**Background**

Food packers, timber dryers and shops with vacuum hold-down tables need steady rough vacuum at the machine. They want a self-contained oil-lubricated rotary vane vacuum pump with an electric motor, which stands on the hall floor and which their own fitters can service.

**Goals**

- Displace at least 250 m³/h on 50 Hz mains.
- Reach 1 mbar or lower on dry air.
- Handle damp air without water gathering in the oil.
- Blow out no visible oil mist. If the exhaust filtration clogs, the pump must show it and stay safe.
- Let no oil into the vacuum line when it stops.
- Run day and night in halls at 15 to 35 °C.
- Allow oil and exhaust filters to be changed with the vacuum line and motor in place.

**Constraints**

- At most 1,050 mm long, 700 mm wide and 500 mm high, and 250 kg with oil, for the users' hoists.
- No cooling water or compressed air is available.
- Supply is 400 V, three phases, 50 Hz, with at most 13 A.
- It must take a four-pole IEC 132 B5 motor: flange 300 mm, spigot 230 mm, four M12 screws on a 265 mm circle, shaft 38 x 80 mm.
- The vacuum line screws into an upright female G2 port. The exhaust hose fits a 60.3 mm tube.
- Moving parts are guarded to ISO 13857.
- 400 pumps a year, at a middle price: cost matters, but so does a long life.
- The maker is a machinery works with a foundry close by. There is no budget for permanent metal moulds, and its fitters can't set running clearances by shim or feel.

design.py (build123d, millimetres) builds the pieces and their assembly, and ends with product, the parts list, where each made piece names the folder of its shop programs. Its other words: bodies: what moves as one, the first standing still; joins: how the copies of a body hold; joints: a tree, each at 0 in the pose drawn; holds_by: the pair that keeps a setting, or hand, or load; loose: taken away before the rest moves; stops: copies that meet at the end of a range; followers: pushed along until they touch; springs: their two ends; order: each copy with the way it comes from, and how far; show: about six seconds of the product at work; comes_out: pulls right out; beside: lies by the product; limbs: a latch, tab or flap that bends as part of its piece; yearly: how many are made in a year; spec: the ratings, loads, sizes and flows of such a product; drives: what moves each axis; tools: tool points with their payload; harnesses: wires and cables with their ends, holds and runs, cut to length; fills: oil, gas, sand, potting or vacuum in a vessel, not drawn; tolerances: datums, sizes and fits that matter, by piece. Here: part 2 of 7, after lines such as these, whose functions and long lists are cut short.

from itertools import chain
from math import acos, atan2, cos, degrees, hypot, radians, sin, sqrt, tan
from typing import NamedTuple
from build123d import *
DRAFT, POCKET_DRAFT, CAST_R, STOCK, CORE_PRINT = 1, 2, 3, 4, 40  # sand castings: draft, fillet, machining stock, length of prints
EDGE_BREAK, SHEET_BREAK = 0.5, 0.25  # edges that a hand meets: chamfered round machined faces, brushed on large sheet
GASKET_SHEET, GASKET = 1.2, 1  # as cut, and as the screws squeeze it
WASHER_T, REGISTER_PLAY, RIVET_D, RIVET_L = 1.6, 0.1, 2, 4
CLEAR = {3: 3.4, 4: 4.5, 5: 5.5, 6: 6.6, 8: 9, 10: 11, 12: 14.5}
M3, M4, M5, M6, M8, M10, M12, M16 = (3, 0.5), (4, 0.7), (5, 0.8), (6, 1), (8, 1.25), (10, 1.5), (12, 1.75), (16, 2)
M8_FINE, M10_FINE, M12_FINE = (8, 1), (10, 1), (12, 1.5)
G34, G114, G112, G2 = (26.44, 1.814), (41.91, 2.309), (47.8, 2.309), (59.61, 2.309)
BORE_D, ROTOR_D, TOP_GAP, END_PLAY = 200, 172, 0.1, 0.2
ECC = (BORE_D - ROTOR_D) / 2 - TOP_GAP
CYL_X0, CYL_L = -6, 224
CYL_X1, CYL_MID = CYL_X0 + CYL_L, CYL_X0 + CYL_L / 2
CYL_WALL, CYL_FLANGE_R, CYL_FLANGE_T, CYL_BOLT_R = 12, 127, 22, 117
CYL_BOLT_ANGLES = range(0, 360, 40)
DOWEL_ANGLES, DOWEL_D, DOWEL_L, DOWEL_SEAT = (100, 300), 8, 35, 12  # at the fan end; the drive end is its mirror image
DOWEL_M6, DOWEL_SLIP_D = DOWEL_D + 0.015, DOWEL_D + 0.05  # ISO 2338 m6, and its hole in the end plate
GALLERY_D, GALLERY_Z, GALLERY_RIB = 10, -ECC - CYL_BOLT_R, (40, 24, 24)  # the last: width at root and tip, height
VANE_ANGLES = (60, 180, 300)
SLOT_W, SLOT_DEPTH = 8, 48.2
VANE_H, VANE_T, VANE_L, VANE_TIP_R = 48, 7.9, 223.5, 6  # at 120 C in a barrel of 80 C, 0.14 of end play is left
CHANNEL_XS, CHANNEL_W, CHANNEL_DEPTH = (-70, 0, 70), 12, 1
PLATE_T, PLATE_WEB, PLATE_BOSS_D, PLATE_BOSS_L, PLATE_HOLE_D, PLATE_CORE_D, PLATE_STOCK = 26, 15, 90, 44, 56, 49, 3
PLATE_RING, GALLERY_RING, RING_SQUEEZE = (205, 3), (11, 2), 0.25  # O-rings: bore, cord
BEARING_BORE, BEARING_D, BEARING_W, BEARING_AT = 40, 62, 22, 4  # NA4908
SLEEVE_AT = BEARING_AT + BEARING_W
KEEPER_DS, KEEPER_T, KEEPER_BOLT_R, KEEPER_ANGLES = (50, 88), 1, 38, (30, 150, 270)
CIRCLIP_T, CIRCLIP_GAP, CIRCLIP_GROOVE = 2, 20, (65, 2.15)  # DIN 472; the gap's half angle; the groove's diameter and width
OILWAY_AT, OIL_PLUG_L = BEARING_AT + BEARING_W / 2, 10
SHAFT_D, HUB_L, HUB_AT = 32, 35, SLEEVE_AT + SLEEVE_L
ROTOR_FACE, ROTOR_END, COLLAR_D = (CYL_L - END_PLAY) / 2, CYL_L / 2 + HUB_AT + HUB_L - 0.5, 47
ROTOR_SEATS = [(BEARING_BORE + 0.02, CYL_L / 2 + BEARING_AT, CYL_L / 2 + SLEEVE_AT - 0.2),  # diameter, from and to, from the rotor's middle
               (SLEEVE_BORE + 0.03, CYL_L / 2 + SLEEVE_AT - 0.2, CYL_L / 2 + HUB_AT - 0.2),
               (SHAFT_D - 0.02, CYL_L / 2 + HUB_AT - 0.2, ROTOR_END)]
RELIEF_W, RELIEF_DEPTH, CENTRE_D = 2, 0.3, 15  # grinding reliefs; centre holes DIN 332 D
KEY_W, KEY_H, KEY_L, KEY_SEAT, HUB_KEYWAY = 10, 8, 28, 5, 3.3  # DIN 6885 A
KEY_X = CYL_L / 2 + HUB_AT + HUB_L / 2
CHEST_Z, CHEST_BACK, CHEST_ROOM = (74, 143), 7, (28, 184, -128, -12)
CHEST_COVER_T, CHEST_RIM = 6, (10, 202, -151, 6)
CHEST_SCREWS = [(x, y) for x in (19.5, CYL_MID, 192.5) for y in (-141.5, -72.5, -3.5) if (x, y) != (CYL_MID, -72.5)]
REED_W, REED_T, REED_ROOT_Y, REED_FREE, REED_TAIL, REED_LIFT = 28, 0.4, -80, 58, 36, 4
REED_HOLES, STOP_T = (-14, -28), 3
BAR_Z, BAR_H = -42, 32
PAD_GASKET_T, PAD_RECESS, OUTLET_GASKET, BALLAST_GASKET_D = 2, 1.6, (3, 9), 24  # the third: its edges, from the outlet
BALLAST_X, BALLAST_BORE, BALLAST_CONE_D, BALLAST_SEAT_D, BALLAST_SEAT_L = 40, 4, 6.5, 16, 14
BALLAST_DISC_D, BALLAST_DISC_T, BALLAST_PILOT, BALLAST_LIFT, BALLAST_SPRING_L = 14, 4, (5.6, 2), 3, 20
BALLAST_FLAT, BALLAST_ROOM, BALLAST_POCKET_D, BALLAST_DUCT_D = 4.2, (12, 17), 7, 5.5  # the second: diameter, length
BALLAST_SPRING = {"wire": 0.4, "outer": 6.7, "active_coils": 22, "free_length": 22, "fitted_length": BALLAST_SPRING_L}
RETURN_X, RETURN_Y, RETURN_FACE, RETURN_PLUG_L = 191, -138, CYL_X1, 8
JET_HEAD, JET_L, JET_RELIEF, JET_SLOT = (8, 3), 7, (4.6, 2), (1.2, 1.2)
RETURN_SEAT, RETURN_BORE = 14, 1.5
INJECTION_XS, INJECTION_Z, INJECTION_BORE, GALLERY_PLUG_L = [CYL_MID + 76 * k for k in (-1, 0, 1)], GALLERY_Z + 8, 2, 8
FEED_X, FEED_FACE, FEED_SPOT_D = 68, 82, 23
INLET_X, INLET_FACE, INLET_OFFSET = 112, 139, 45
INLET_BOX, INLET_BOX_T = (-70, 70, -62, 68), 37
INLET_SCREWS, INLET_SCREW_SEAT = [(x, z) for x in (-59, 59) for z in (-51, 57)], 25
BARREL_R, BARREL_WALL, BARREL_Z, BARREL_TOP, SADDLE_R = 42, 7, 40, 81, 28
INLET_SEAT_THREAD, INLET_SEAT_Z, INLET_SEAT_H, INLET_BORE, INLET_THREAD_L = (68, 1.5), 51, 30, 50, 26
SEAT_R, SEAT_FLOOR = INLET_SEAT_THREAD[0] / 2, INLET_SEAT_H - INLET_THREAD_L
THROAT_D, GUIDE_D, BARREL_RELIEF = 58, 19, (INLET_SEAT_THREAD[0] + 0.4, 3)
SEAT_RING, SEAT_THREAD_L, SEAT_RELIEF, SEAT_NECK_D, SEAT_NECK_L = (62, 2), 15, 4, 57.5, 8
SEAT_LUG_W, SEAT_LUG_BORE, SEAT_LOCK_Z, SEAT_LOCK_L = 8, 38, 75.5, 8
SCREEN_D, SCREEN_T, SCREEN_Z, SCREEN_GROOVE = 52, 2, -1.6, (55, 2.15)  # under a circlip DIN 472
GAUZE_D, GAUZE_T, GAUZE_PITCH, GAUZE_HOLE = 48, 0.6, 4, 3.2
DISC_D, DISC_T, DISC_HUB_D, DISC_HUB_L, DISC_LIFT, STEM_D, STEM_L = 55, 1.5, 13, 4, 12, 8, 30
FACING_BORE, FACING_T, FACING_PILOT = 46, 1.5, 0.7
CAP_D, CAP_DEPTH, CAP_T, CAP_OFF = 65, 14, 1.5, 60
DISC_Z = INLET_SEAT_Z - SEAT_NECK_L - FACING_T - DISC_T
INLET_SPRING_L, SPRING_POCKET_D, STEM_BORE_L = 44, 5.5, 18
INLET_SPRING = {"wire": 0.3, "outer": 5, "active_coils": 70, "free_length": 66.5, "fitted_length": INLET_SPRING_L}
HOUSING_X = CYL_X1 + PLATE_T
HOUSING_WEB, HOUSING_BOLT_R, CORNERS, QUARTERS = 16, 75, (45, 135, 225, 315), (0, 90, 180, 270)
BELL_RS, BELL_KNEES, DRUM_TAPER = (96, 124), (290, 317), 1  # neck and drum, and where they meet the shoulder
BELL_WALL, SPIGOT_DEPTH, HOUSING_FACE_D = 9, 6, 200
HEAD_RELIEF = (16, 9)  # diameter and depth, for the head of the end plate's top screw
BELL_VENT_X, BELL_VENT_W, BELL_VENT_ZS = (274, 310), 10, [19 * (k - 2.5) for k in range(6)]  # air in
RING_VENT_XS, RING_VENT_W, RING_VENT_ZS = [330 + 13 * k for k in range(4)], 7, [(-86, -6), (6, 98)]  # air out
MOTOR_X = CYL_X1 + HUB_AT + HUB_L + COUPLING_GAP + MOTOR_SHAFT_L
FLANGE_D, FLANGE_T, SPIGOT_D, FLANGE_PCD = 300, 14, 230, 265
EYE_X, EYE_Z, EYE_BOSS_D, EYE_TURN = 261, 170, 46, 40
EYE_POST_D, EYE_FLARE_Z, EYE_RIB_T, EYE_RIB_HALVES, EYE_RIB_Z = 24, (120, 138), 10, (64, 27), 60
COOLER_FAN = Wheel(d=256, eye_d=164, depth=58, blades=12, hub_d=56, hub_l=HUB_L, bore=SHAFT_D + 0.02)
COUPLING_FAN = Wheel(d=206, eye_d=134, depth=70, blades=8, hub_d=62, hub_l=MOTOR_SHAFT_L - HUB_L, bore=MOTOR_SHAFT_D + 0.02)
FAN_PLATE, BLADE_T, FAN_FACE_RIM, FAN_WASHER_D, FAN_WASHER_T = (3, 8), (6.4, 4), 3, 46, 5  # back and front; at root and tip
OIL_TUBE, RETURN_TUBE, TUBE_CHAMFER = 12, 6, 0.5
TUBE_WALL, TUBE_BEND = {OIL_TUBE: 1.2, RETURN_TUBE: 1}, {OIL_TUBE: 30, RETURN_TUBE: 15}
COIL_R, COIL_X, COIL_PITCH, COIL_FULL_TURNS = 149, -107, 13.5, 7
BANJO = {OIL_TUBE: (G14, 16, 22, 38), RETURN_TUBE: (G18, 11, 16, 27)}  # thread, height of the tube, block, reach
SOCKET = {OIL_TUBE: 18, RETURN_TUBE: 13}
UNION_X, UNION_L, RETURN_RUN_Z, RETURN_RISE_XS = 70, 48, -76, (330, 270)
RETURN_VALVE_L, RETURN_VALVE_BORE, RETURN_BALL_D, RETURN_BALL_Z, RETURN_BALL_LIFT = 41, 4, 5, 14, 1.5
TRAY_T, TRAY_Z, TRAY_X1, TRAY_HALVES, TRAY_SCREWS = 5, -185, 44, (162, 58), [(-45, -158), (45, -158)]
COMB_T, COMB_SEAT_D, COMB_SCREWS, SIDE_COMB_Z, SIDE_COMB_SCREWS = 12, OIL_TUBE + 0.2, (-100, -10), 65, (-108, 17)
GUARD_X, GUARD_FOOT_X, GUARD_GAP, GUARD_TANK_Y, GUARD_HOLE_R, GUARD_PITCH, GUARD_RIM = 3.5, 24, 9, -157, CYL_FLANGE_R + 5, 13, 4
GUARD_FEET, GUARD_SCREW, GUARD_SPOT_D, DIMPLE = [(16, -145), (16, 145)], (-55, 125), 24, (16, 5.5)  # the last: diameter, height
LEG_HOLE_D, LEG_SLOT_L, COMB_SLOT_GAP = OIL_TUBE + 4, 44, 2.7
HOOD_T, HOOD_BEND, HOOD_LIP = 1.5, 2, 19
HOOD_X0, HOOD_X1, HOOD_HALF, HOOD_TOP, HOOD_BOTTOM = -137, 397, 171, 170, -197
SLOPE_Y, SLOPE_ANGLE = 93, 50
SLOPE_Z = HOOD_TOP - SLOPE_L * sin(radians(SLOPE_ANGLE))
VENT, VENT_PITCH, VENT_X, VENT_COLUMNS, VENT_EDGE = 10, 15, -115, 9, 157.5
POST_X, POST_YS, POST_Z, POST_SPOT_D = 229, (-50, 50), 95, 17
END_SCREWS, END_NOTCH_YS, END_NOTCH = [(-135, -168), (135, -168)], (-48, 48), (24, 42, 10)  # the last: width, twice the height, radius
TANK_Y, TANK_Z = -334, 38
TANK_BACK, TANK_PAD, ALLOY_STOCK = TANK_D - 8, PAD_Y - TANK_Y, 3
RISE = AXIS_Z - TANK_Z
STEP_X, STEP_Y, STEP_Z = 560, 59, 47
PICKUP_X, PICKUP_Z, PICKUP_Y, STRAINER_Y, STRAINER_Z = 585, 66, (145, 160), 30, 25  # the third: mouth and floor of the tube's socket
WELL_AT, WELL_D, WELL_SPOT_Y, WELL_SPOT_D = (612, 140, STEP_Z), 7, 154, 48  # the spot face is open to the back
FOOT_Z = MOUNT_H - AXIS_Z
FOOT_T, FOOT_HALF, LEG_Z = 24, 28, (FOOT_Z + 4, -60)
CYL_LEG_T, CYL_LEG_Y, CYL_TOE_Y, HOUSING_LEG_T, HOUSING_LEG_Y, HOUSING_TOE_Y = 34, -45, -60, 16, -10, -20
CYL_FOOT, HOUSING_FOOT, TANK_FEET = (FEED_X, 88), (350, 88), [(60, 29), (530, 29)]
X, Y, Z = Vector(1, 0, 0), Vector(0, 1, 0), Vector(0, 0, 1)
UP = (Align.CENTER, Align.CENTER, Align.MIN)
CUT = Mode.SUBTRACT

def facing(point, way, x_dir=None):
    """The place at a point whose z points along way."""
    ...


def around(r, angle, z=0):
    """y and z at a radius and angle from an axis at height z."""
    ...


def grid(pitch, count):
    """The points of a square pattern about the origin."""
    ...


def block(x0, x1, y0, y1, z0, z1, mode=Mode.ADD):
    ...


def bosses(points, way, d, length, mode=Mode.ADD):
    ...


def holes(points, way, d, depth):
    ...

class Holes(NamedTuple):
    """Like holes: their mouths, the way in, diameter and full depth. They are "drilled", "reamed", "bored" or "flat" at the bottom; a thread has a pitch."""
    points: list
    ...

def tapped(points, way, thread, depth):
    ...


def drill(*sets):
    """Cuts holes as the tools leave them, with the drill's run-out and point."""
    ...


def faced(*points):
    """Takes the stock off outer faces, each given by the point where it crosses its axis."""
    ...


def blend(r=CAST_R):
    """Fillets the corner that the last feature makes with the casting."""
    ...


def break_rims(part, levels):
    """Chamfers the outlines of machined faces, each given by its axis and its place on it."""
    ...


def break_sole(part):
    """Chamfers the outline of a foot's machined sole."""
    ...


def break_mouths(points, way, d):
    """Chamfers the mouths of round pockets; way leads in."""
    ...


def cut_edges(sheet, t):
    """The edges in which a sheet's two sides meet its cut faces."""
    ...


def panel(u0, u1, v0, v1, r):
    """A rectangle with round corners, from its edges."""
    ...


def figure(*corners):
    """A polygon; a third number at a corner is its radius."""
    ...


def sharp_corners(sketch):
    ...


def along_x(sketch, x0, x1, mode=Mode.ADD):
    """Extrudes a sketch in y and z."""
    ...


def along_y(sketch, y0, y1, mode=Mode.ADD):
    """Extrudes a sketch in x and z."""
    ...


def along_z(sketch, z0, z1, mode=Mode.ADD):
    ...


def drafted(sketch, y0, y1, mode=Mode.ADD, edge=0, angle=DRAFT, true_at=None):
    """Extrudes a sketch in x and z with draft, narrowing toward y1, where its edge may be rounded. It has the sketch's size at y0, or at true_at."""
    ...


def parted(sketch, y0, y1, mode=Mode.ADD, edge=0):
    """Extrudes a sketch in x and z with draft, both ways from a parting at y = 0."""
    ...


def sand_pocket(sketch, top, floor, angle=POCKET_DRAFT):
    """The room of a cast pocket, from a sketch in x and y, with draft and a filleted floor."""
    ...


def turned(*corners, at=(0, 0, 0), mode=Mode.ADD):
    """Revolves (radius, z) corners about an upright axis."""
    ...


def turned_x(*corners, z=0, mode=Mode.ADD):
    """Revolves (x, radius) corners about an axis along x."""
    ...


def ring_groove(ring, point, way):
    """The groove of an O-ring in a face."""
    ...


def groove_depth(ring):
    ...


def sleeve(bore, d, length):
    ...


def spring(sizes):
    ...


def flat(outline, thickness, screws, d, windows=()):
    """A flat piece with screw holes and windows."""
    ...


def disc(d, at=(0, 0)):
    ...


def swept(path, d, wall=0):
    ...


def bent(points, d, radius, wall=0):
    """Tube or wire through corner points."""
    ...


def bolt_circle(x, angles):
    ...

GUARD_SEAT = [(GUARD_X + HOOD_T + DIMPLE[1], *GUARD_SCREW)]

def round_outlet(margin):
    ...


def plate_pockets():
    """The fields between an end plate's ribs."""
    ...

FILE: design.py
def plate_casting():
    """One casting serves both ends. Origin on the shaft's axis in the ground face, z outward, x up"""
    top, boss = PLATE_T + PLATE_STOCK, PLATE_BOSS_D / 2 + PLATE_STOCK
    with BuildPart() as part:
        turned((0, -PLATE_STOCK), (CYL_FLANGE_R, -PLATE_STOCK), (CYL_FLANGE_R - 0.6, top), (0, top), at=(-ECC, 0, 0))
        turned((0, 0), (boss + 1.5, 0), (boss, PLATE_BOSS_L + PLATE_STOCK), (0, PLATE_BOSS_L + PLATE_STOCK))
        blend()
        turned((0, -PLATE_STOCK), (PLATE_CORE_D / 2, -PLATE_STOCK), (PLATE_CORE_D / 2 + 2.5, PLATE_BOSS_L + PLATE_STOCK),
               (0, PLATE_BOSS_L + PLATE_STOCK), mode=CUT)
        add([sand_pocket(field, top, PLATE_WEB, 3 * POCKET_DRAFT) for field in plate_pockets().faces()], mode=CUT)
    return part.part


PLATE_SPIGOT = [((PLATE_BOSS_D - REGISTER_PLAY) / 2 - lead, z) for lead, z in ((1, PLATE_BOSS_L), (0, PLATE_BOSS_L - 1), (0, PLATE_T))]
PLATE_BORE = [(BEARING_D / 2 + 0.4, PLATE_BOSS_L), (BEARING_D / 2, PLATE_BOSS_L - 1), (BEARING_D / 2, BEARING_AT),
              (PLATE_HOLE_D / 2, BEARING_AT), (PLATE_HOLE_D / 2, 0)]
PLATE_RIM, PLATE_BACK = -CYL_FLANGE_R - ECC, (Axis.Z, PLATE_T, True)
POST_SEATS = [(POST_Z, y, POST_X - CYL_X1) for y in POST_YS]
PLATE_SCREWS, PLATE_DOWELS = ([(z, y, 0) for _, y, z in bolt_circle(0, angles)] for angles in (CYL_BOLT_ANGLES, DOWEL_ANGLES))
KEEPER_SCREWS = [around(KEEPER_BOLT_R, a) for a in KEEPER_ANGLES]
PLATE_HOLES = {
    # oil is metered from the gallery and rises to the bearing
    "joint": [Holes(PLATE_SCREWS, Z, CLEAR[8], PLATE_T + 1),
              Holes(PLATE_DOWELS, Z, DOWEL_SLIP_D, PLATE_T + 1, "bored"),
              Holes([(GALLERY_Z + 3, 0, 0)], Z, 3, OILWAY_AT),
              Holes([(GALLERY_Z, 0, 0)], Z, GALLERY_RING[0] + 2 * GALLERY_RING[1], groove_depth(GALLERY_RING), "flat")],
    "oilway": [Holes([(PLATE_RIM, 0, OILWAY_AT)], X, M12_FINE[0] - M12_FINE[1], 1 - PLATE_RIM - BEARING_D / 2),
               tapped([(PLATE_RIM, 0, OILWAY_AT)], X, M12_FINE, OIL_PLUG_L + 1)],
    "keeper": [tapped([(*at, PLATE_BOSS_L) for at in KEEPER_SCREWS], -Z, M4, 8.5)],
    "housing": [tapped([(*around(HOUSING_BOLT_R, a), PLATE_T) for a in CORNERS], -Z, M10, 16.5)],
    "posts": [tapped(POST_SEATS, -X, M8, 14)],
}


def make_fan_end_plate():
    """Carries bearing, circlip and shaft seal"""
    with BuildPart() as part:
        add(plate_casting())
        split(bisect_by=Plane.XY)
        faced(Z * PLATE_BOSS_L)
        turned(*PLATE_SPIGOT, (BORE_D, PLATE_T), (BORE_D, PLATE_BOSS_L), mode=CUT)
        turned((0, PLATE_BOSS_L), *PLATE_BORE, (0, 0), mode=CUT)
        holes([(0, 0, SLEEVE_AT)], Z, *CIRCLIP_GROOVE)
        ring_groove(PLATE_RING, (-ECC, 0, 0), Z)
        drill(*PLATE_HOLES["joint"], *PLATE_HOLES["oilway"], *PLATE_HOLES["keeper"])
    return part.part


def make_drive_end_plate():
    """The same, with threads for the coupling housing and the hood's posts"""
    with BuildPart() as part:
        add(make_fan_end_plate())
        break_rims(part, [PLATE_BACK])
        holes(POST_SEATS, X, POST_SPOT_D, CYL_FLANGE_R - POST_Z)
        drill(*PLATE_HOLES["housing"], *PLATE_HOLES["posts"])
    return part.part


def make_seal_keeper():
    """Holds the shaft seals in their bore against the oil's pressure"""
    return flat(disc(KEEPER_DS[1]), KEEPER_T, KEEPER_SCREWS, CLEAR[4], [disc(KEEPER_DS[0])])


def shaft_end():
    """Radius and x of the rotor's stub, from its end to the body: hub, sleeve and bearing seats, each with a lead-in."""
    corners = []
    for d, start, stop in reversed(ROTOR_SEATS):
        corners += [(d / 2 - 0.4, stop), (d / 2, stop - 1), (d / 2, start)]
    return [*corners, (COLLAR_D / 2, ROTOR_SEATS[0][1]), (COLLAR_D / 2, ROTOR_FACE), (ROTOR_D / 2, ROTOR_FACE)]


ROTOR_CENTRES = {side: tapped([(side * ROTOR_END, 0, 0)], X * -side, M10, 28) for side in (1, -1)}


def make_rotor():
    """Ductile iron, in one with its shaft; origin in its middle"""
    half = [(ROTOR_END, 0), *[(x, r) for r, x in shaft_end()]]
    with BuildPart() as part:
        turned_x(*half, *[(-x, r) for x, r in reversed(half)])
        for side, centre in ROTOR_CENTRES.items():
            for d, start, _ in ROTOR_SEATS:
                add(facing(X * side * start, X * side) * sleeve(d - 2 * RELIEF_DEPTH, d + 1, RELIEF_W), mode=CUT)
            drill(centre)
            turned_x((side * ROTOR_END, 0), (side * ROTOR_END, CENTRE_D / 2), (side * (ROTOR_END - CENTRE_D / 2 / tan(radians(30))), 0), mode=CUT)
        for angle in VANE_ANGLES:
            with Locations(Rot(-angle, 0, 0) * Pos(0, 0, ROTOR_D / 2 - SLOT_DEPTH)):
                Box(CYL_L, SLOT_W, SLOT_DEPTH, align=UP, mode=CUT)
        with BuildSketch(Plane.XY.offset(SHAFT_D / 2 - KEY_SEAT)):
            with Locations((-KEY_X, 0), (KEY_X, 0)):
                SlotOverall(KEY_L, KEY_W)
        extrude(amount=KEY_H, mode=CUT)
    return part.part


def vane_channel(x):
    return panel(x - CHANNEL_W / 2, x + CHANNEL_W / 2, -CHANNEL_W, VANE_H + CHANNEL_W, 5)


def make_vane():
    """Aluminium alloy, left bare so that it wears before the bore if the oil fails. The channels vent the slot's root on the trailing flank,
    so that no gas from the discharging cell is carried past the top seal"""
    with BuildPart() as part:
        with BuildSketch(Plane.YZ):
            with Locations((0, VANE_H - VANE_TIP_R)):
                Circle(VANE_TIP_R)
            Rectangle(VANE_T, VANE_H - VANE_TIP_R, align=(Align.CENTER, Align.MIN))
            Rectangle(VANE_T, 2 * VANE_H + 2, mode=Mode.INTERSECT)
        extrude(amount=VANE_L / 2, both=True)
        for x in CHANNEL_XS:
            along_y(vane_channel(x), -VANE_T / 2, CHANNEL_DEPTH - VANE_T / 2, CUT)
    return part.part


def vane_root(angle):
    """How far from the shaft's axis a vane's root stands when its tip lies on the bore."""
    reach = BORE_D / 2 - VANE_TIP_R - 0.02
    return sqrt(reach ** 2 - (ECC * sin(radians(angle))) ** 2) - ECC * cos(radians(angle)) + VANE_TIP_R - VANE_H


def make_reed():
    """Stainless spring strip with rounded edges; origin where it leaves its clamp"""
    outline = figure((-REED_W / 2, -REED_TAIL, 3), (REED_W / 2, -REED_TAIL, 3), (REED_W / 2, REED_FREE, 12), (-REED_W / 2, REED_FREE, 12))
    return flat(outline, REED_T, [(0, y) for y in REED_HOLES], CLEAR[6])


def make_reed_stop():
    """Clamps the reed and limits its lift"""
    lift = radians(REED_LIFT)
    tip = Vector(REED_FREE * cos(lift), REED_FREE * sin(lift))
    with BuildPart() as part:
        along_x(figure((-REED_TAIL, 0), (0, 0, 2 * STOP_T), (tip.X, tip.Y), (tip.X - STOP_T * sin(lift), tip.Y + STOP_T * cos(lift)),
                       (-STOP_T * tan(lift / 2), STOP_T, STOP_T), (-REED_TAIL, STOP_T)), -REED_W / 2, REED_W / 2)
        holes([(0, y, 0) for y in REED_HOLES], Z, CLEAR[6], STOP_T)
    return part.part


def make_chest_cover():
    """Closes the valve chest over the reeds"""
    return flat(panel(*CHEST_RIM, 6), CHEST_COVER_T, CHEST_SCREWS, CLEAR[6])


def make_chest_gasket():
    """Under the chest cover"""
    return flat(panel(*CHEST_RIM, 6), GASKET_SHEET, CHEST_SCREWS, CLEAR[6], [panel(*CHEST_ROOM, 9)])


def make_outlet_gasket():
    """In its recess between valve chest and tank, which squeezes it by a fifth"""
    with BuildPart() as part:
        along_z(round_outlet(OUTLET_GASKET[1]), 0, PAD_GASKET_T)
        along_z(round_outlet(OUTLET_GASKET[0]), 0, PAD_GASKET_T, CUT)
    return part.part


def make_ballast_gasket():
    """In its recess between ballast bar and tank"""
    return sleeve(BALLAST_SEAT_D, BALLAST_GASKET_D, PAD_GASKET_T)


PULLING_THREAD = tapped([(0, 0, 0)], Z, M6, 7)
BALLAST_SEAT_OUTSIDE = [(BALLAST_SEAT_D / 2 - 0.4, BALLAST_SEAT_L), (BALLAST_SEAT_D / 2 + 0.02, BALLAST_SEAT_L - 1.2), (BALLAST_SEAT_D / 2 + 0.02, 0)]


def make_ballast_seat():
    """Its bore meters up to 9 m3/h of ballast air; a screw in its thread pulls it out"""
    bore, cone = BALLAST_BORE / 2, BALLAST_CONE_D / 2
    with BuildPart() as part:
        turned(*BALLAST_SEAT_OUTSIDE, (bore, 0), (bore, BALLAST_SEAT_L - cone + bore), (cone, BALLAST_SEAT_L))
        drill(PULLING_THREAD)
    return part.part


def ballast_disc_outline():
    with BuildSketch() as outline:
        Circle(BALLAST_DISC_D / 2 - 0.15)
        RegularPolygon(BALLAST_FLAT, 3, major_radius=False, mode=Mode.INTERSECT)
    return outline.sketch


def make_ballast_disc():
    """Three lands guide and stop it, its flats leave 32 mm2 for the air, and a pilot centres the spring"""
    with BuildPart() as part:
        along_z(ballast_disc_outline(), 0, BALLAST_DISC_T)
        bosses([(0, 0, BALLAST_DISC_T)], Z, *BALLAST_PILOT)
    return part.part


JET_OUTSIDE = [(2.3, -JET_L), (M6[0] / 2, 0.7 - JET_L), (M6[0] / 2, 0), (JET_HEAD[0] / 2, 0), (JET_HEAD[0] / 2, JET_HEAD[1])]


def jet(bore):
    width, depth = JET_SLOT
    with BuildPart() as part:
        turned(*JET_OUTSIDE, (bore / 2, JET_HEAD[1]), (bore / 2, -JET_L))
        add(facing((0, 0, 0), -Z) * sleeve(JET_RELIEF[0], JET_HEAD[0], JET_RELIEF[1]), mode=CUT)
        block(-JET_HEAD[0], JET_HEAD[0], -width / 2, width / 2, JET_HEAD[1] - depth, JET_HEAD[1], CUT)
    return part.part


def make_return_jet():
    """Lets the separated oil back into a closed cell, with little air"""
    return jet(RETURN_BORE)


def make_injection_jet():
    """Sprays about 1.4 litres a minute of cooled oil from the gallery onto rotor and vanes"""
    return jet(INJECTION_BORE)


def make_ballast_spring():
    """Shuts the ballast valve. It yields to 25 mbar, so that at a stop the stage fills with air and not with oil"""
    return spring(BALLAST_SPRING)


# ---------------------------------------------------------------- inlet

def inlet_room():
    x0, x1, z0, z1 = INLET_BOX
    with BuildSketch() as room:
        add(panel(x0 + BARREL_WALL, x1 - BARREL_WALL, z0 + BARREL_WALL, z1 - BARREL_WALL, 1))
        with Locations(*INLET_SCREWS):
            Circle(12, mode=CUT)
        fillet(sharp_corners(room), 4)
    return room.sketch


BARREL_AXIS, BARREL_KNEE = (0, INLET_OFFSET, 0), Axis((0, 2, BARREL_Z), -X)
STEM_END_Z, GUIDE_TOP = DISC_Z - DISC_HUB_L - STEM_L, DISC_Z - DISC_HUB_L - DISC_LIFT
SPRING_SEAT_Z = STEM_END_Z + STEM_BORE_L - INLET_SPRING_L
SEAT_LOCK = (0, INLET_OFFSET - SEAT_R - SEAT_LOCK_L, SEAT_LOCK_Z)

BARREL_BORE = [(SEAT_R + 0.6, BARREL_TOP), (SEAT_R + 0.15, BARREL_TOP - 0.5), (SEAT_R + 0.15, INLET_SEAT_Z + SEAT_THREAD_L + 2),
               (SEAT_R, INLET_SEAT_Z + SEAT_THREAD_L + 2),
               (SEAT_R, INLET_SEAT_Z), (THROAT_D / 2, INLET_SEAT_Z), (THROAT_D / 2, BARREL_Z)]
INLET_HOLES = {
    "joint": [Holes([(x, 0, z) for x, z in INLET_SCREWS], Y, CLEAR[8], INLET_BOX_T + 1),
              Holes([(0, 0, GUIDE_TOP - STEM_L - 2)], Y, 4, INLET_OFFSET)],  # vents the guide
    "lock": [tapped([Vector(SEAT_LOCK) - Y / 2], Y, M6, SEAT_LOCK_L + 2.5)],
    "heads": [Holes([(x, INLET_BOX_T, z) for x, z in INLET_SCREWS], -Y, 14, INLET_BOX_T - INLET_SCREW_SEAT, "flat")],
    "guide": [Holes([(0, INLET_OFFSET, GUIDE_TOP)], -Z, SPRING_POCKET_D, GUIDE_TOP - SPRING_SEAT_Z),
              Holes([(0, INLET_OFFSET, GUIDE_TOP)], -Z, STEM_D, STEM_L + 2, "reamed")],
}
INLET_RIMS = {"joint": (Axis.Y, 0), "barrel": (Axis.Z, BARREL_TOP)}
INLET_MOUTHS = ([(x, INLET_BOX_T - (abs(x) - INLET_BOX[1] / 2) * tan(radians(DRAFT)), z) for x, z in INLET_SCREWS], -Y, INLET_HOLES["heads"][0].d)


def inlet_half(y0, y1, inset=0):
    """One half of the cover's box, with draft from x = 0."""
    _, x1, z0, z1 = INLET_BOX
    with BuildPart() as half:
        block(0, x1 - inset, y0, y1, z0 + inset, z1 - inset)
        draft(half.faces().filter_by(Axis.X, reverse=True), Plane.YZ.offset(x1 / 2), DRAFT)
        fillet(half.faces().sort_by(Axis.X)[-1].edges().filter_by(Axis.Y), 12 - inset)
    return half.part


def barrel_section(*corners):
    """Half of the barrel's section in x and y: round outward, and drawn back into the cover through these corners."""
    with BuildSketch() as half:
        add(disc(2 * BARREL_R, (0, INLET_OFFSET)))
        with Locations((0, INLET_OFFSET)):
            Rectangle(BARREL_R, BARREL_R, align=Align.MIN, mode=Mode.INTERSECT)
        add(figure(*corners, (BARREL_R, INLET_OFFSET), (0, INLET_OFFSET)))
    return half.sketch


def inlet_form():
    """The casting's outside, parted at x = 0, with its machining stock."""
    top, rear, side = BARREL_TOP + ALLOY_STOCK, INLET_OFFSET - BARREL_R, INLET_BOX[1]
    with BuildPart() as barrel:
        along_z(barrel_section((0, rear), (BARREL_R, rear + 1, SADDLE_R)), BARREL_Z, top + 2)
        along_y(figure((0, 0), (side, 0), (side, top - 0.5), (0, top + 1)), 0, 2 * INLET_OFFSET, Mode.INTERSECT)
        revolve(Pos(0, 0, BARREL_Z) * barrel_section((0, INLET_BOX_T / 2), (BARREL_R, INLET_BOX_T / 2)), BARREL_KNEE, 90)
    with BuildPart() as part:
        add(inlet_half(-ALLOY_STOCK - 2, INLET_BOX_T))
        fillet(part.faces().sort_by(Axis.Y)[-1].edges().filter_by_position(Axis.X, 1, side), CAST_R)
        add(barrel.part)
        fillet(edges(Select.NEW).filter_by_position(Axis.X, 1, side), 2 * CAST_R)
        mirror(about=Plane.YZ)
    return part.part


def inlet_core():
    """Room, elbow and throat, with their prints; the guide of the disc's stem stands in the elbow"""
    elbow, throat, guide = BARREL_R - BARREL_WALL, THROAT_D / 2 - ALLOY_STOCK, GUIDE_TOP + ALLOY_STOCK
    with BuildPart() as room:
        add(inlet_half(-CORE_PRINT, -ALLOY_STOCK - 0.5, inset=3))
        mirror(about=Plane.YZ)
        drafted(inlet_room(), -2 * ALLOY_STOCK, INLET_BOX_T - BARREL_WALL, edge=CAST_R, true_at=0)
        bosses([(0, INLET_OFFSET, BARREL_Z + 1)], Z, 2 * BARREL_R, BARREL_TOP, CUT)
        blend(2.5)
    with BuildPart() as core:
        revolve(facing((0, INLET_OFFSET, BARREL_Z), Z, Y) * disc(2 * elbow), BARREL_KNEE, 90)
        turned((0, -INLET_OFFSET), (GUIDE_D / 2, -INLET_OFFSET), (GUIDE_D / 2, guide, 2), (0, guide), at=BARREL_AXIS, mode=CUT)
        turned((0, BARREL_Z), (elbow, BARREL_Z), (elbow, INLET_SEAT_Z - 8, CAST_R), (throat, INLET_SEAT_Z - 3), (throat, BARREL_TOP + CORE_PRINT / 2),
               (0, BARREL_TOP + CORE_PRINT / 2 + 2), at=BARREL_AXIS)
        add(room.part)
    return core.part


def make_inlet_housing():
    """Cast aluminium cover with an elbow, whose upright barrel holds the non-return valve."""
    with BuildPart() as part:
        add(inlet_form())
        add(inlet_core(), mode=CUT)
        split(bisect_by=Plane.ZX)
        faced(Z * BARREL_TOP)
        turned((0, BARREL_TOP), *BARREL_BORE, (0, BARREL_Z), at=BARREL_AXIS, mode=CUT)
        holes([(0, INLET_OFFSET, INLET_SEAT_Z)], Z, *BARREL_RELIEF)
        holes([(0, INLET_OFFSET, GUIDE_TOP)], Z, GUIDE_D + 1, STOCK)
        break_rims(part, INLET_RIMS.values())
        drill(*chain(*INLET_HOLES.values()))
        break_mouths(*INLET_MOUTHS)
    return part.part


def make_inlet_gasket():
    """Between inlet housing and cylinder"""
    return flat(panel(*INLET_BOX, 12), GASKET_SHEET, INLET_SCREWS, CLEAR[8], [inlet_room()])


SEAT_NOSE = [(SEAT_NECK_D / 2 - 0.5, -SEAT_NECK_L), (SEAT_NECK_D / 2, 0.5 - SEAT_NECK_L), (SEAT_NECK_D / 2, 0), (SEAT_RING[0] / 2, 0),
             (SEAT_RING[0] / 2, groove_depth(SEAT_RING)), (SEAT_R - 1, groove_depth(SEAT_RING)), (SEAT_R, groove_depth(SEAT_RING) + 1)]
SEAT_COLLAR = [(SEAT_R - 0.5, INLET_SEAT_H), (SEAT_R, INLET_SEAT_H - 0.5)]
SEAT_PORT = [(G2[0] / 2 + 0.5, INLET_SEAT_H), (G2[0] / 2, INLET_SEAT_H - 0.5), (G2[0] / 2, SEAT_FLOOR), (SCREEN_D / 2, SEAT_FLOOR),
             (SCREEN_D / 2, SCREEN_Z), (SEAT_LUG_BORE / 2, SCREEN_Z), (SEAT_LUG_BORE / 2, -SEAT_NECK_L)]
SEAT_RELIEF_DS = (INLET_SEAT_THREAD[0] - 2.3, G2[0] + 0.5)


def seat_bore():
    """The bore with two lugs, on which a slotted tube key bears once the screen is out"""
    with BuildSketch() as bore:
        Circle(INLET_BORE / 2)
        Rectangle(2 * INLET_BORE, SEAT_LUG_W, mode=CUT)
        fillet(sharp_corners(bore), 3)
        Circle(SEAT_LUG_BORE / 2 + 0.5)
    return bore.sketch


def make_inlet_seat():
    """ISO 228 G2 port above, deep enough for a DIN 3852 stud or an R2 nipple. The O-ring lies round its nose,
    and its neck brings the valve's face down into the wide part of the elbow."""
    with BuildPart() as part:
        turned(*SEAT_NOSE, *reversed(SEAT_COLLAR), *SEAT_PORT)
        along_z(seat_bore(), -SEAT_NECK_L, SCREEN_Z, CUT)
        add(Pos(0, 0, SEAT_THREAD_L) * sleeve(SEAT_RELIEF_DS[0], 2 * SEAT_R + 1, SEAT_RELIEF), mode=CUT)
        holes([(0, 0, SEAT_FLOOR)], Z, SEAT_RELIEF_DS[1], SEAT_RELIEF)
        holes([(0, 0, SCREEN_Z + SCREEN_T)], Z, *SCREEN_GROOVE)
    return part.part


def make_inlet_cap():
    """Tapered plug that keeps the port clean until the vacuum line is fitted; origin under its flange."""
    r = G2[0] / 2
    with BuildPart() as part:
        turned((0, -CAP_DEPTH), (r - 2, -CAP_DEPTH, 1.5), (r, -4), (r, 0), (CAP_D / 2, 0), (CAP_D / 2, CAP_T, 0.7), (r - CAP_T, CAP_T, 0.7), (r - CAP_T, -4),
               (r - 2 - CAP_T, CAP_T - CAP_DEPTH, 0.7), (0, CAP_T - CAP_DEPTH))
    return part.part


def make_inlet_screen():
    """Stainless gauze in a rim."""
    with BuildPart() as part:
        turned((0, 0), (SCREEN_D / 2 - 0.2, 0), (SCREEN_D / 2 - 0.2, SCREEN_T), (GAUZE_D / 2, SCREEN_T), (GAUZE_D / 2, GAUZE_T), (0, GAUZE_T))
        with BuildSketch():
            with Locations(*[p for p in grid(GAUZE_PITCH, GAUZE_D // GAUZE_PITCH) if hypot(*p) < (GAUZE_D - GAUZE_HOLE) / 2]):
                Rectangle(GAUZE_HOLE, GAUZE_HOLE)
        extrude(amount=SCREEN_T, mode=CUT)
    return part.part


STEM_R = STEM_D / 2 - 0.07
DISC_STEM = [(STEM_R - 0.5, -DISC_HUB_L - STEM_L), (STEM_R, 1 - DISC_HUB_L - STEM_L), (STEM_R, -DISC_HUB_L), (DISC_HUB_D / 2, -DISC_HUB_L),
             (DISC_HUB_D / 2, 0), (DISC_D / 2, 0)]
DISC_FACE = [(FACING_BORE / 2, DISC_T + FACING_PILOT), (FACING_BORE / 2, DISC_T), (DISC_D / 2, DISC_T)]


def make_inlet_disc():
    """Non-return disc with a pilot for its facing, a stop hub and a hollow stem for the spring"""
    with BuildPart() as part:
        turned((0, -DISC_HUB_L - STEM_L), *DISC_STEM, *reversed(DISC_FACE), (0, DISC_T + FACING_PILOT))
        holes([(0, 0, -DISC_HUB_L - STEM_L)], Z, SPRING_POCKET_D, STEM_BORE_L)
    return part.part


def make_disc_facing():
    """The soft face of the inlet disc"""
    return sleeve(FACING_BORE, DISC_D, FACING_T)


def make_inlet_spring():
    """Stands in guide and stem, and little more than carries the disc, which opens at 0.17 mbar and takes 0.05 more for each millimetre;
    at a stop the back flow presses it shut"""
    return spring(INLET_SPRING)


# ---------------------------------------------------------------- drive and cooling

HOUSING_HOLES = {
    "pump": [Holes([(HOUSING_X, *around(HOUSING_BOLT_R, a)) for a in CORNERS], X, CLEAR[10], HOUSING_WEB + 1)],
    "motor": [tapped([(MOTOR_X, *around(FLANGE_PCD / 2, a)) for a in CORNERS], -X, M12, HOUSING_WEB + 6)],
    "eye": [tapped([(EYE_X, 0, EYE_Z)], -Z, M16, 30)],
    "foot": [tapped([(*HOUSING_FOOT, FOOT_Z)], Z, M10, 13)],
}
HOUSING_RIMS = {"motor": (Axis.X, MOTOR_X), "eye": (Axis.Z, EYE_Z)}
HOUSING_BORE = [(PLATE_BOSS_D / 2 + 1, HOUSING_X), (PLATE_BOSS_D / 2, HOUSING_X + 1), (PLATE_BOSS_D / 2, HOUSING_X + HOUSING_WEB),
                (HOUSING_BOLT_R + 9.5, HOUSING_X + HOUSING_WEB), (HOUSING_BOLT_R + 9.5, MOTOR_X - SPIGOT_DEPTH),
                *[((SPIGOT_D + REGISTER_PLAY) / 2 + lead, MOTOR_X - depth) for lead, depth in ((0, SPIGOT_DEPTH), (0, 0.5), (0.5, 0))]]


def housing_vents():
    """The sand that reaches in to the core from both sides."""
    neck, drum = BELL_RS
    intakes = [(panel(*BELL_VENT_X, z - BELL_VENT_W / 2, z + BELL_VENT_W / 2, 4), neck) for z in BELL_VENT_ZS]
    rings = [(panel(x - RING_VENT_W / 2, x + RING_VENT_W / 2, *zs, 3), drum - BELL_WALL) for x in RING_VENT_XS for zs in RING_VENT_ZS]
    with BuildPart() as vents:
        for sketch, true_at in intakes + rings:
            for side in (-1, 1):
                drafted(sketch, side * (drum + 2), side * neck / 2, angle=1.5, true_at=side * true_at)
    return vents.part


def housing_form():
    """The casting's outside, parted at y = 0, with its machining stock."""
    x0, x1, back = HOUSING_X - STOCK - 2, MOTOR_X + STOCK + 2, MOTOR_X - HOUSING_WEB
    (neck, drum), (foot_x, foot_y), (wide, narrow), post, boss = BELL_RS, HOUSING_FOOT, EYE_RIB_HALVES, EYE_POST_D / 2, EYE_BOSS_D / 2
    with BuildPart() as rib:
        parted(panel(EYE_X - EYE_RIB_T / 2, EYE_X + EYE_RIB_T / 2, 0, EYE_Z + STOCK, 2), -neck, neck)
        along_x(figure((-wide, EYE_RIB_Z), (wide, EYE_RIB_Z), (narrow, EYE_Z - 5, 4), (0, EYE_Z - 4), (-narrow, EYE_Z - 5, 4)), x0, x1, Mode.INTERSECT)
    with BuildPart() as part:
        turned_x((x0, 0), (x0, neck), (BELL_KNEES[0], neck, 8), (BELL_KNEES[1], drum - DRUM_TAPER, 15), (back - 2, drum, 4),
                 (back, FLANGE_D / 2, 2), (x1, FLANGE_D / 2), (x1, 0))
        parted(panel(x0 + 0.1, x1 - 0.1, -FLANGE_D, FLANGE_D, 1), -FLANGE_D, FLANGE_D, Mode.INTERSECT)
        # lifting boss on a post with a cross rib
        add(rib.part)
        blend(5)
        turned((0, EYE_RIB_Z), (post, EYE_RIB_Z), (post, EYE_FLARE_Z[0], 10), (boss, EYE_FLARE_Z[1], 10), (boss, EYE_Z + STOCK), (0, EYE_Z + STOCK + 1),
               at=(EYE_X, 0, 0))
        blend()
        # leg and foot
        parted(panel(foot_x - HOUSING_LEG_T / 2, foot_x + HOUSING_LEG_T / 2, *LEG_Z, 4), HOUSING_LEG_Y, foot_y - HOUSING_LEG_T, edge=3)
        blend(5)
        parted(panel(foot_x - FOOT_HALF, foot_x + FOOT_HALF - 4, FOOT_Z - STOCK - 2, FOOT_Z + FOOT_T, 4), HOUSING_TOE_Y, foot_y + FOOT_HALF, edge=3)
        blend()
        add(housing_vents(), mode=CUT)
    return part.part


def housing_core():
    """The room for coupling and fan, with a print at each end"""
    neck, drum = (r - BELL_WALL for r in BELL_RS)
    low, high = (x + 4 for x in BELL_KNEES)
    x0, x1, web, back = HOUSING_X - CORE_PRINT, MOTOR_X + CORE_PRINT, HOUSING_X + HOUSING_WEB + STOCK, MOTOR_X - HOUSING_WEB
    hole, mouth = PLATE_BOSS_D / 2 - STOCK, SPIGOT_D / 2 - STOCK
    with BuildPart() as core:
        turned_x((x0, 0), (x0, hole), (web, hole), (web, neck, CAST_R), (low, neck, 15), (high, drum - DRUM_TAPER, 8), (back - 3, drum, 5),
                 (back + 5, mouth, 5), (x1, mouth), (x1, 0))
        parted(panel(x0 + 1, x1 - 1, -FLANGE_D, FLANGE_D, 1), -FLANGE_D, FLANGE_D, Mode.INTERSECT)
    return core.part


def make_coupling_housing():
    """Grey iron bell round coupling and fan, with the IEC 132 B5 face, the lifting boss and a foot."""
    with BuildPart() as part:
        add(housing_form())
        add(housing_core(), mode=CUT)
        faced(X * MOTOR_X, Z * EYE_Z, Z * FOOT_Z)
        holes([(HOUSING_X, 0, 0)], -X, HOUSING_FACE_D, 2 * STOCK)
        holes(bolt_circle(HOUSING_X, [0]), X, *HEAD_RELIEF)
        turned_x((HOUSING_X, 0), *[(x, r) for r, x in HOUSING_BORE], (MOTOR_X, 0), mode=CUT)
        break_rims(part, HOUSING_RIMS.values())
        break_sole(part)
        drill(*chain(*HOUSING_HOLES.values()))
    return part.part


def keyed_bore(d, length):
    holes([(0, 0, 0)], X, d, length)
    block(0, length, -KEY_W / 2, KEY_W / 2, 0, d / 2 + HUB_KEYWAY, CUT)


def fan_casting(wheel):
    """Drawn along x from its back plate, with stock on the rim and the hub's faces."""
    rim, hub, (back, front), (root, tip) = wheel.d / 2, wheel.hub_d / 2, FAN_PLATE, BLADE_T
    foot, heel, knee, top = front - 1, hub - 5, wheel.hub_l - 6, wheel.hub_l + ALLOY_STOCK
    with BuildPart() as blade:
        along_y(figure((foot, -root / 2), (wheel.depth, -tip / 2), (wheel.depth, tip / 2), (foot, root / 2)), heel, rim)
        along_z(figure((foot, heel), (knee, heel), (knee, hub + 6), (wheel.depth, wheel.eye_d / 2), (wheel.depth, rim - 5.5), (foot, rim - 4)),
                -root, root, Mode.INTERSECT)
    with BuildPart() as part:
        turned_x((-ALLOY_STOCK, 0), (-ALLOY_STOCK, hub - 1), (back, hub + 1, CAST_R), (back, rim + ALLOY_STOCK), (front, rim + ALLOY_STOCK - 0.2),
                 (front, hub + 1, 4), (top, hub), (top, 0))
        add([Rot((k + 0.5) * 360 / wheel.blades, 0, 0) * blade.part for k in range(wheel.blades)])
        blend(2.5)
    return part.part


def fan(wheel):
    """Cast radial wheel; origin at the shaft's shoulder."""
    with BuildPart() as part:
        add(fan_casting(wheel))
        for x, way in ((0, -X), (wheel.hub_l, X)):
            holes([(x, 0, 0)], way, wheel.hub_d + 2 * FAN_FACE_RIM, STOCK)
        bosses([(0, 0, 0)], X, wheel.d, wheel.depth, Mode.INTERSECT)
        keyed_bore(wheel.bore, wheel.hub_l)
    return part.part


def make_fan():
    """Blows through the oil coil."""
    return fan(COOLER_FAN)


def make_coupling_fan():
    """Draws the warm air from the cylinder's side of the bulkhead; it sits on the motor's key, between shoulder and coupling hub"""
    return fan(COUPLING_FAN)


def make_fan_washer():
    """Holds the fan on the shaft"""
    return sleeve(CLEAR[10], FAN_WASHER_D, FAN_WASHER_T)


SUPPLY = (TANK_Y + TANK_PAD + BANJO[OIL_TUBE][1], PICKUP_Z - RISE)  # y and z of the coil's two legs
DELIVERY = (FEED_FACE + BANJO[OIL_TUBE][1], GALLERY_Z)
COIL_LEG_ENDS = (UNION_X - UNION_L / 2 + SOCKET[OIL_TUBE], FEED_X - BANJO[OIL_TUBE][3] + SOCKET[OIL_TUBE])
COIL_START = degrees(atan2(*SUPPLY) + acos(COIL_R / hypot(*SUPPLY)))
COIL_END = 360 * COIL_FULL_TURNS + degrees(atan2(*DELIVERY) - acos(COIL_R / hypot(*DELIVERY)))
COIL_MIDDLE = (COIL_START + COIL_END) / 2
SUPPLY_COIL, DELIVERY_COIL = zip((COIL_START, COIL_END), (SUPPLY, DELIVERY), COIL_LEG_ENDS)


def coil_x(angle):
    return COIL_X + (angle - COIL_START) / 360 * COIL_PITCH


def coil_half(angle, leg, end_x):
    """Wound round the fan from the coil's middle to an angle, where its leg is bent along the shaft."""
    steps = COIL_FULL_TURNS + 1
    first, step, outward = min(angle, COIL_MIDDLE), abs(angle - COIL_MIDDLE) / steps, int(angle > COIL_MIDDLE)
    arc = Edge.make_helix(COIL_PITCH, COIL_PITCH * step / 360, COIL_R, lefthand=True)
    turns = [facing((coil_x(a), 0, 0), X, (0, *around(1, a))) * arc for a in (first + k * step for k in range(steps))]
    point, way = turns[-outward] @ outward, turns[-outward] % outward
    knee = point + way * ((leg[1] - point.Z) / way.Z)
    with BuildLine() as path:
        add(turns)
        FilletPolyline(point, knee, (end_x, knee.Y, knee.Z), radius=TUBE_BEND[OIL_TUBE])
    return swept(path.wire(), OIL_TUBE, TUBE_WALL[OIL_TUBE])


def make_supply_coil():
    """The hot half of the oil cooler. The coil takes 7.5 m of tube, so two lengths are butt welded"""
    return coil_half(*SUPPLY_COIL)


def make_delivery_coil():
    """The half of the oil cooler that feeds the cylinder."""
    return coil_half(*DELIVERY_COIL)


def comb_seats(angle):
    """Where the coil's turns pass a comb."""
    return [Vector(coil_x(a), *around(COIL_R, a)) for a in (angle + 360 * k for k in range(COIL_FULL_TURNS + 1)) if a < COIL_END]


# extent in x, y and z, angle round the coil, threads
LOWER_COMB = ((COMB_SCREWS[0] - 10, COMB_SCREWS[1] + 10, -COMB_T / 2, COMB_T / 2, TRAY_Z + TRAY_T, -COIL_R - 2), 180,
              tapped([(x, 0, TRAY_Z + TRAY_T) for x in COMB_SCREWS], Z, M6, 17))
SIDE_COMB = ((SIDE_COMB_SCREWS[0] - 7, SIDE_COMB_SCREWS[1] + 10, 137, HOOD_HALF - HOOD_T, SIDE_COMB_Z - COMB_T / 2, SIDE_COMB_Z + COMB_T / 2),
             degrees(acos(SIDE_COMB_Z / COIL_R)), tapped([(x, HOOD_HALF - HOOD_T, SIDE_COMB_Z) for x in SIDE_COMB_SCREWS], -Y, M6, 16.5))
SIDE_COMB_SLOT = (GUARD_X - COMB_SLOT_GAP, GUARD_X + HOOD_T + COMB_SLOT_GAP, SIDE_COMB[0][2] - 5, TRAY_HALVES[0] + COMB_SLOT_GAP, 3.2)


def comb(extent, angle, screws):
    """Keeps the coil's turns apart"""
    along = Vector(0, *around(1, angle + 90))
    with BuildPart() as part:
        block(*extent)
        holes([seat - along * COMB_T for seat in comb_seats(angle)], along, COMB_SEAT_D, 2 * COMB_T)
        drill(screws)
    return part.part


def make_lower_comb():
    """Spaces the turns of the coil, on the tray"""
    return comb(*LOWER_COMB)


def make_side_comb():
    """Spaces the turns of the coil; it lifts off with the hood, and its slot passes the fan guard"""
    with BuildPart() as part:
        add(comb(*SIDE_COMB))
        along_z(panel(*SIDE_COMB_SLOT), *SIDE_COMB[0][4:], CUT)
    return part.part


def tray_pressing():
    """Carries the coil and the hood's end from the cylinder's foot, and shuts the fan off from below"""
    x0, x1, t, (wide, narrow) = HOOD_X0 + HOOD_T, TRAY_X1, TRAY_T, TRAY_HALVES
    front, rear = END_SCREWS[0][1] + 12, TRAY_SCREWS[0][1] + 10
    with BuildPart() as part:
        along_y(figure((x0, front), (x0, TRAY_Z, 2 * t), (x1, TRAY_Z, 2 * t), (x1, rear), (x1 - t, rear), (x1 - t, TRAY_Z + t, t),
                       (x0 + t, TRAY_Z + t, t), (x0 + t, front)), -wide, wide)
        for side in (-1, 1):
            along_z(figure((GUARD_FOOT_X, side * wide), (GUARD_FOOT_X, side * narrow, 6), (x1, side * narrow), (x1, side * wide)), TRAY_Z, rear, CUT)
        holes([(x1, y, z) for y, z in TRAY_SCREWS], -X, CLEAR[6], t)
        holes([(x, 0, TRAY_Z) for x in COMB_SCREWS], Z, CLEAR[6], t)
    return part.part


TRAY_THREADS = [tapped([(HOOD_X0 + HOOD_T, y, z) for y, z in END_SCREWS], X, M6, TRAY_T + 2.5),
                tapped([(x, y, TRAY_Z + TRAY_T) for x, y in GUARD_FEET], -Z, M6, TRAY_T + 2.5)]


def make_cooler_tray():
    """Carries the coil and the hood's end"""
    with BuildPart() as part:
        add(tray_pressing())
        chamfer(cut_edges(part, TRAY_T), SHEET_BREAK)
        drill(*TRAY_THREADS)
    return part.part


# the coil's delivery leg passes the guard in its bend
LEG_SLOT_AT, LEG_SLOT_TURN = Vector(DELIVERY) + Vector(around((LEG_SLOT_L - LEG_HOLE_D) / 2, COIL_END - 90)), (180 - COIL_END) % 360


def guard_pressing():
    """The sheet with its foot, the openings for cylinder and coil, and the holes that let air on to the cylinder"""
    t, x, foot, half, top = HOOD_T, GUARD_X, TRAY_Z + TRAY_T, TRAY_HALVES[0], HOOD_TOP - GUARD_GAP
    knee, shoulder_y, shoulder_z = foot + 8, SLOPE_Y - GUARD_GAP / 2, SLOPE_Z - GUARD_GAP / 3
    with BuildSketch() as sheet:
        add(figure((-half, knee), (half, knee), (half, shoulder_z), (shoulder_y, top), (GUARD_TANK_Y, top), (GUARD_TANK_Y, knee + 4), (-half, knee + 4)))
        add([disc(2 * GUARD_HOLE_R, (0, -ECC)), disc(LEG_HOLE_D, SUPPLY)], mode=CUT)
        with Locations(LEG_SLOT_AT):
            SlotOverall(LEG_SLOT_L, LEG_HOLE_D, rotation=LEG_SLOT_TURN, mode=CUT)
        # two holes of the lowest row let a key to the tray's screws; none lies before the valve chest
        face, count = sheet.face(), 2 * round(half / GUARD_PITCH + 1)
        places = [(y, TRAY_SCREWS[0][1] + GUARD_PITCH * (count - 1) / 2 + z) for y, z in grid(GUARD_PITCH, count)]
        with Locations(*[(y, z) for y, z in places if (y > CHEST_BACK or z < CHEST_Z[0])
                         and all(face.is_inside((y + u, z + v)) for u, v in grid(VENT / 2 + GUARD_RIM, 3))]):
            Rectangle(VENT, VENT, mode=CUT)
    with BuildPart() as part:
        along_x(sheet.sketch, x, x + t)
        along_y(figure((x, knee), (x, foot, HOOD_BEND + t), (GUARD_FOOT_X, foot), (GUARD_FOOT_X, foot + t), (x + t, foot + t, HOOD_BEND), (x + t, knee)),
                -half, half)
        holes([(*at, foot) for at in GUARD_FEET], Z, CLEAR[6], t)
    return part.part


def make_fan_guard():
    """Keeps fingers from the fan on the cylinder's side; it stands on the tray, and its dimple is screwed to the valve chest"""
    (d, h), (y, z) = DIMPLE, GUARD_SCREW
    with BuildPart() as part:
        add(guard_pressing())
        for x, mode in ((GUARD_X + HOOD_T, Mode.ADD), (GUARD_X, CUT)):
            with Locations(facing((x, y, z), X)):
                Cone(d / 2 + h, d / 2, h, align=UP, mode=mode)
        holes(GUARD_SEAT, -X, CLEAR[6], HOOD_T)
    return part.part


FEED_PIPE_X = UNION_X + UNION_L / 2 - SOCKET[OIL_TUBE]
FEED_PIPE_L = PICKUP_X - BANJO[OIL_TUBE][3] + SOCKET[OIL_TUBE] - FEED_PIPE_X

SUCTION_CORNERS = [(0, PICKUP_Y[1], 0), (0, STRAINER_Y, 0), (0, STRAINER_Y, STRAINER_Z - PICKUP_Z)]  # down into the sump


def return_corners():
    """From under the tank's step, over the feed banjo and under the motor flange, to the cylinder."""
    _, height, _, reach = BANJO[RETURN_TUBE]
    x, low, run, stub = WELL_AT[0], STEP_Z - height - RISE, RETURN_RUN_Z, reach - SOCKET[RETURN_TUBE]
    return [(x, TANK_Y + WELL_AT[1] + stub, low), (x, RETURN_Y, low), (x, RETURN_Y, run), (RETURN_RISE_XS[0], RETURN_Y, run),
            (RETURN_RISE_XS[1], RETURN_Y, BAR_Z), (RETURN_FACE + RETURN_VALVE_L - SOCKET[RETURN_TUBE], RETURN_Y, BAR_Z)]


def make_feed_pipe():
    """From the tank's banjo to the coil."""
    return sleeve(OIL_TUBE - 2 * TUBE_WALL[OIL_TUBE], OIL_TUBE, FEED_PIPE_L)


def make_return_tube():
    """Leads the separated oil back to the cylinder."""
    return bent(return_corners(), RETURN_TUBE, TUBE_BEND[RETURN_TUBE], TUBE_WALL[RETURN_TUBE])


def make_suction_tube():
    """Draws the oil from the floor of the sump"""
    with BuildPart() as part:
        add(bent(SUCTION_CORNERS, OIL_TUBE, TUBE_BEND[OIL_TUBE], TUBE_WALL[OIL_TUBE]))
        chamfer([end.outer_wire().edge() for end in part.faces().filter_by(GeomType.PLANE)], TUBE_CHAMFER)
    return part.part


# ---------------------------------------------------------------- hood

def vent_room(edge):
    """A square hole through the hood's sheet, which lies under z = 0, with its edges broken so far."""
    levels = [(edge, 2 * edge), (-edge, 0), (edge - HOOD_T, 0), (-edge - HOOD_T, 2 * edge)] if edge else [(1, 0), (-1 - HOOD_T, 0)]
    with BuildPart() as room:
        section = figure(*[(VENT / 2 + flare, z) for z, flare in reversed(levels)], *[(-VENT / 2 - flare, z) for z, flare in levels])
        along_x(section, -VENT, VENT)
        along_y(section, -VENT, VENT, Mode.INTERSECT)
    return room.part
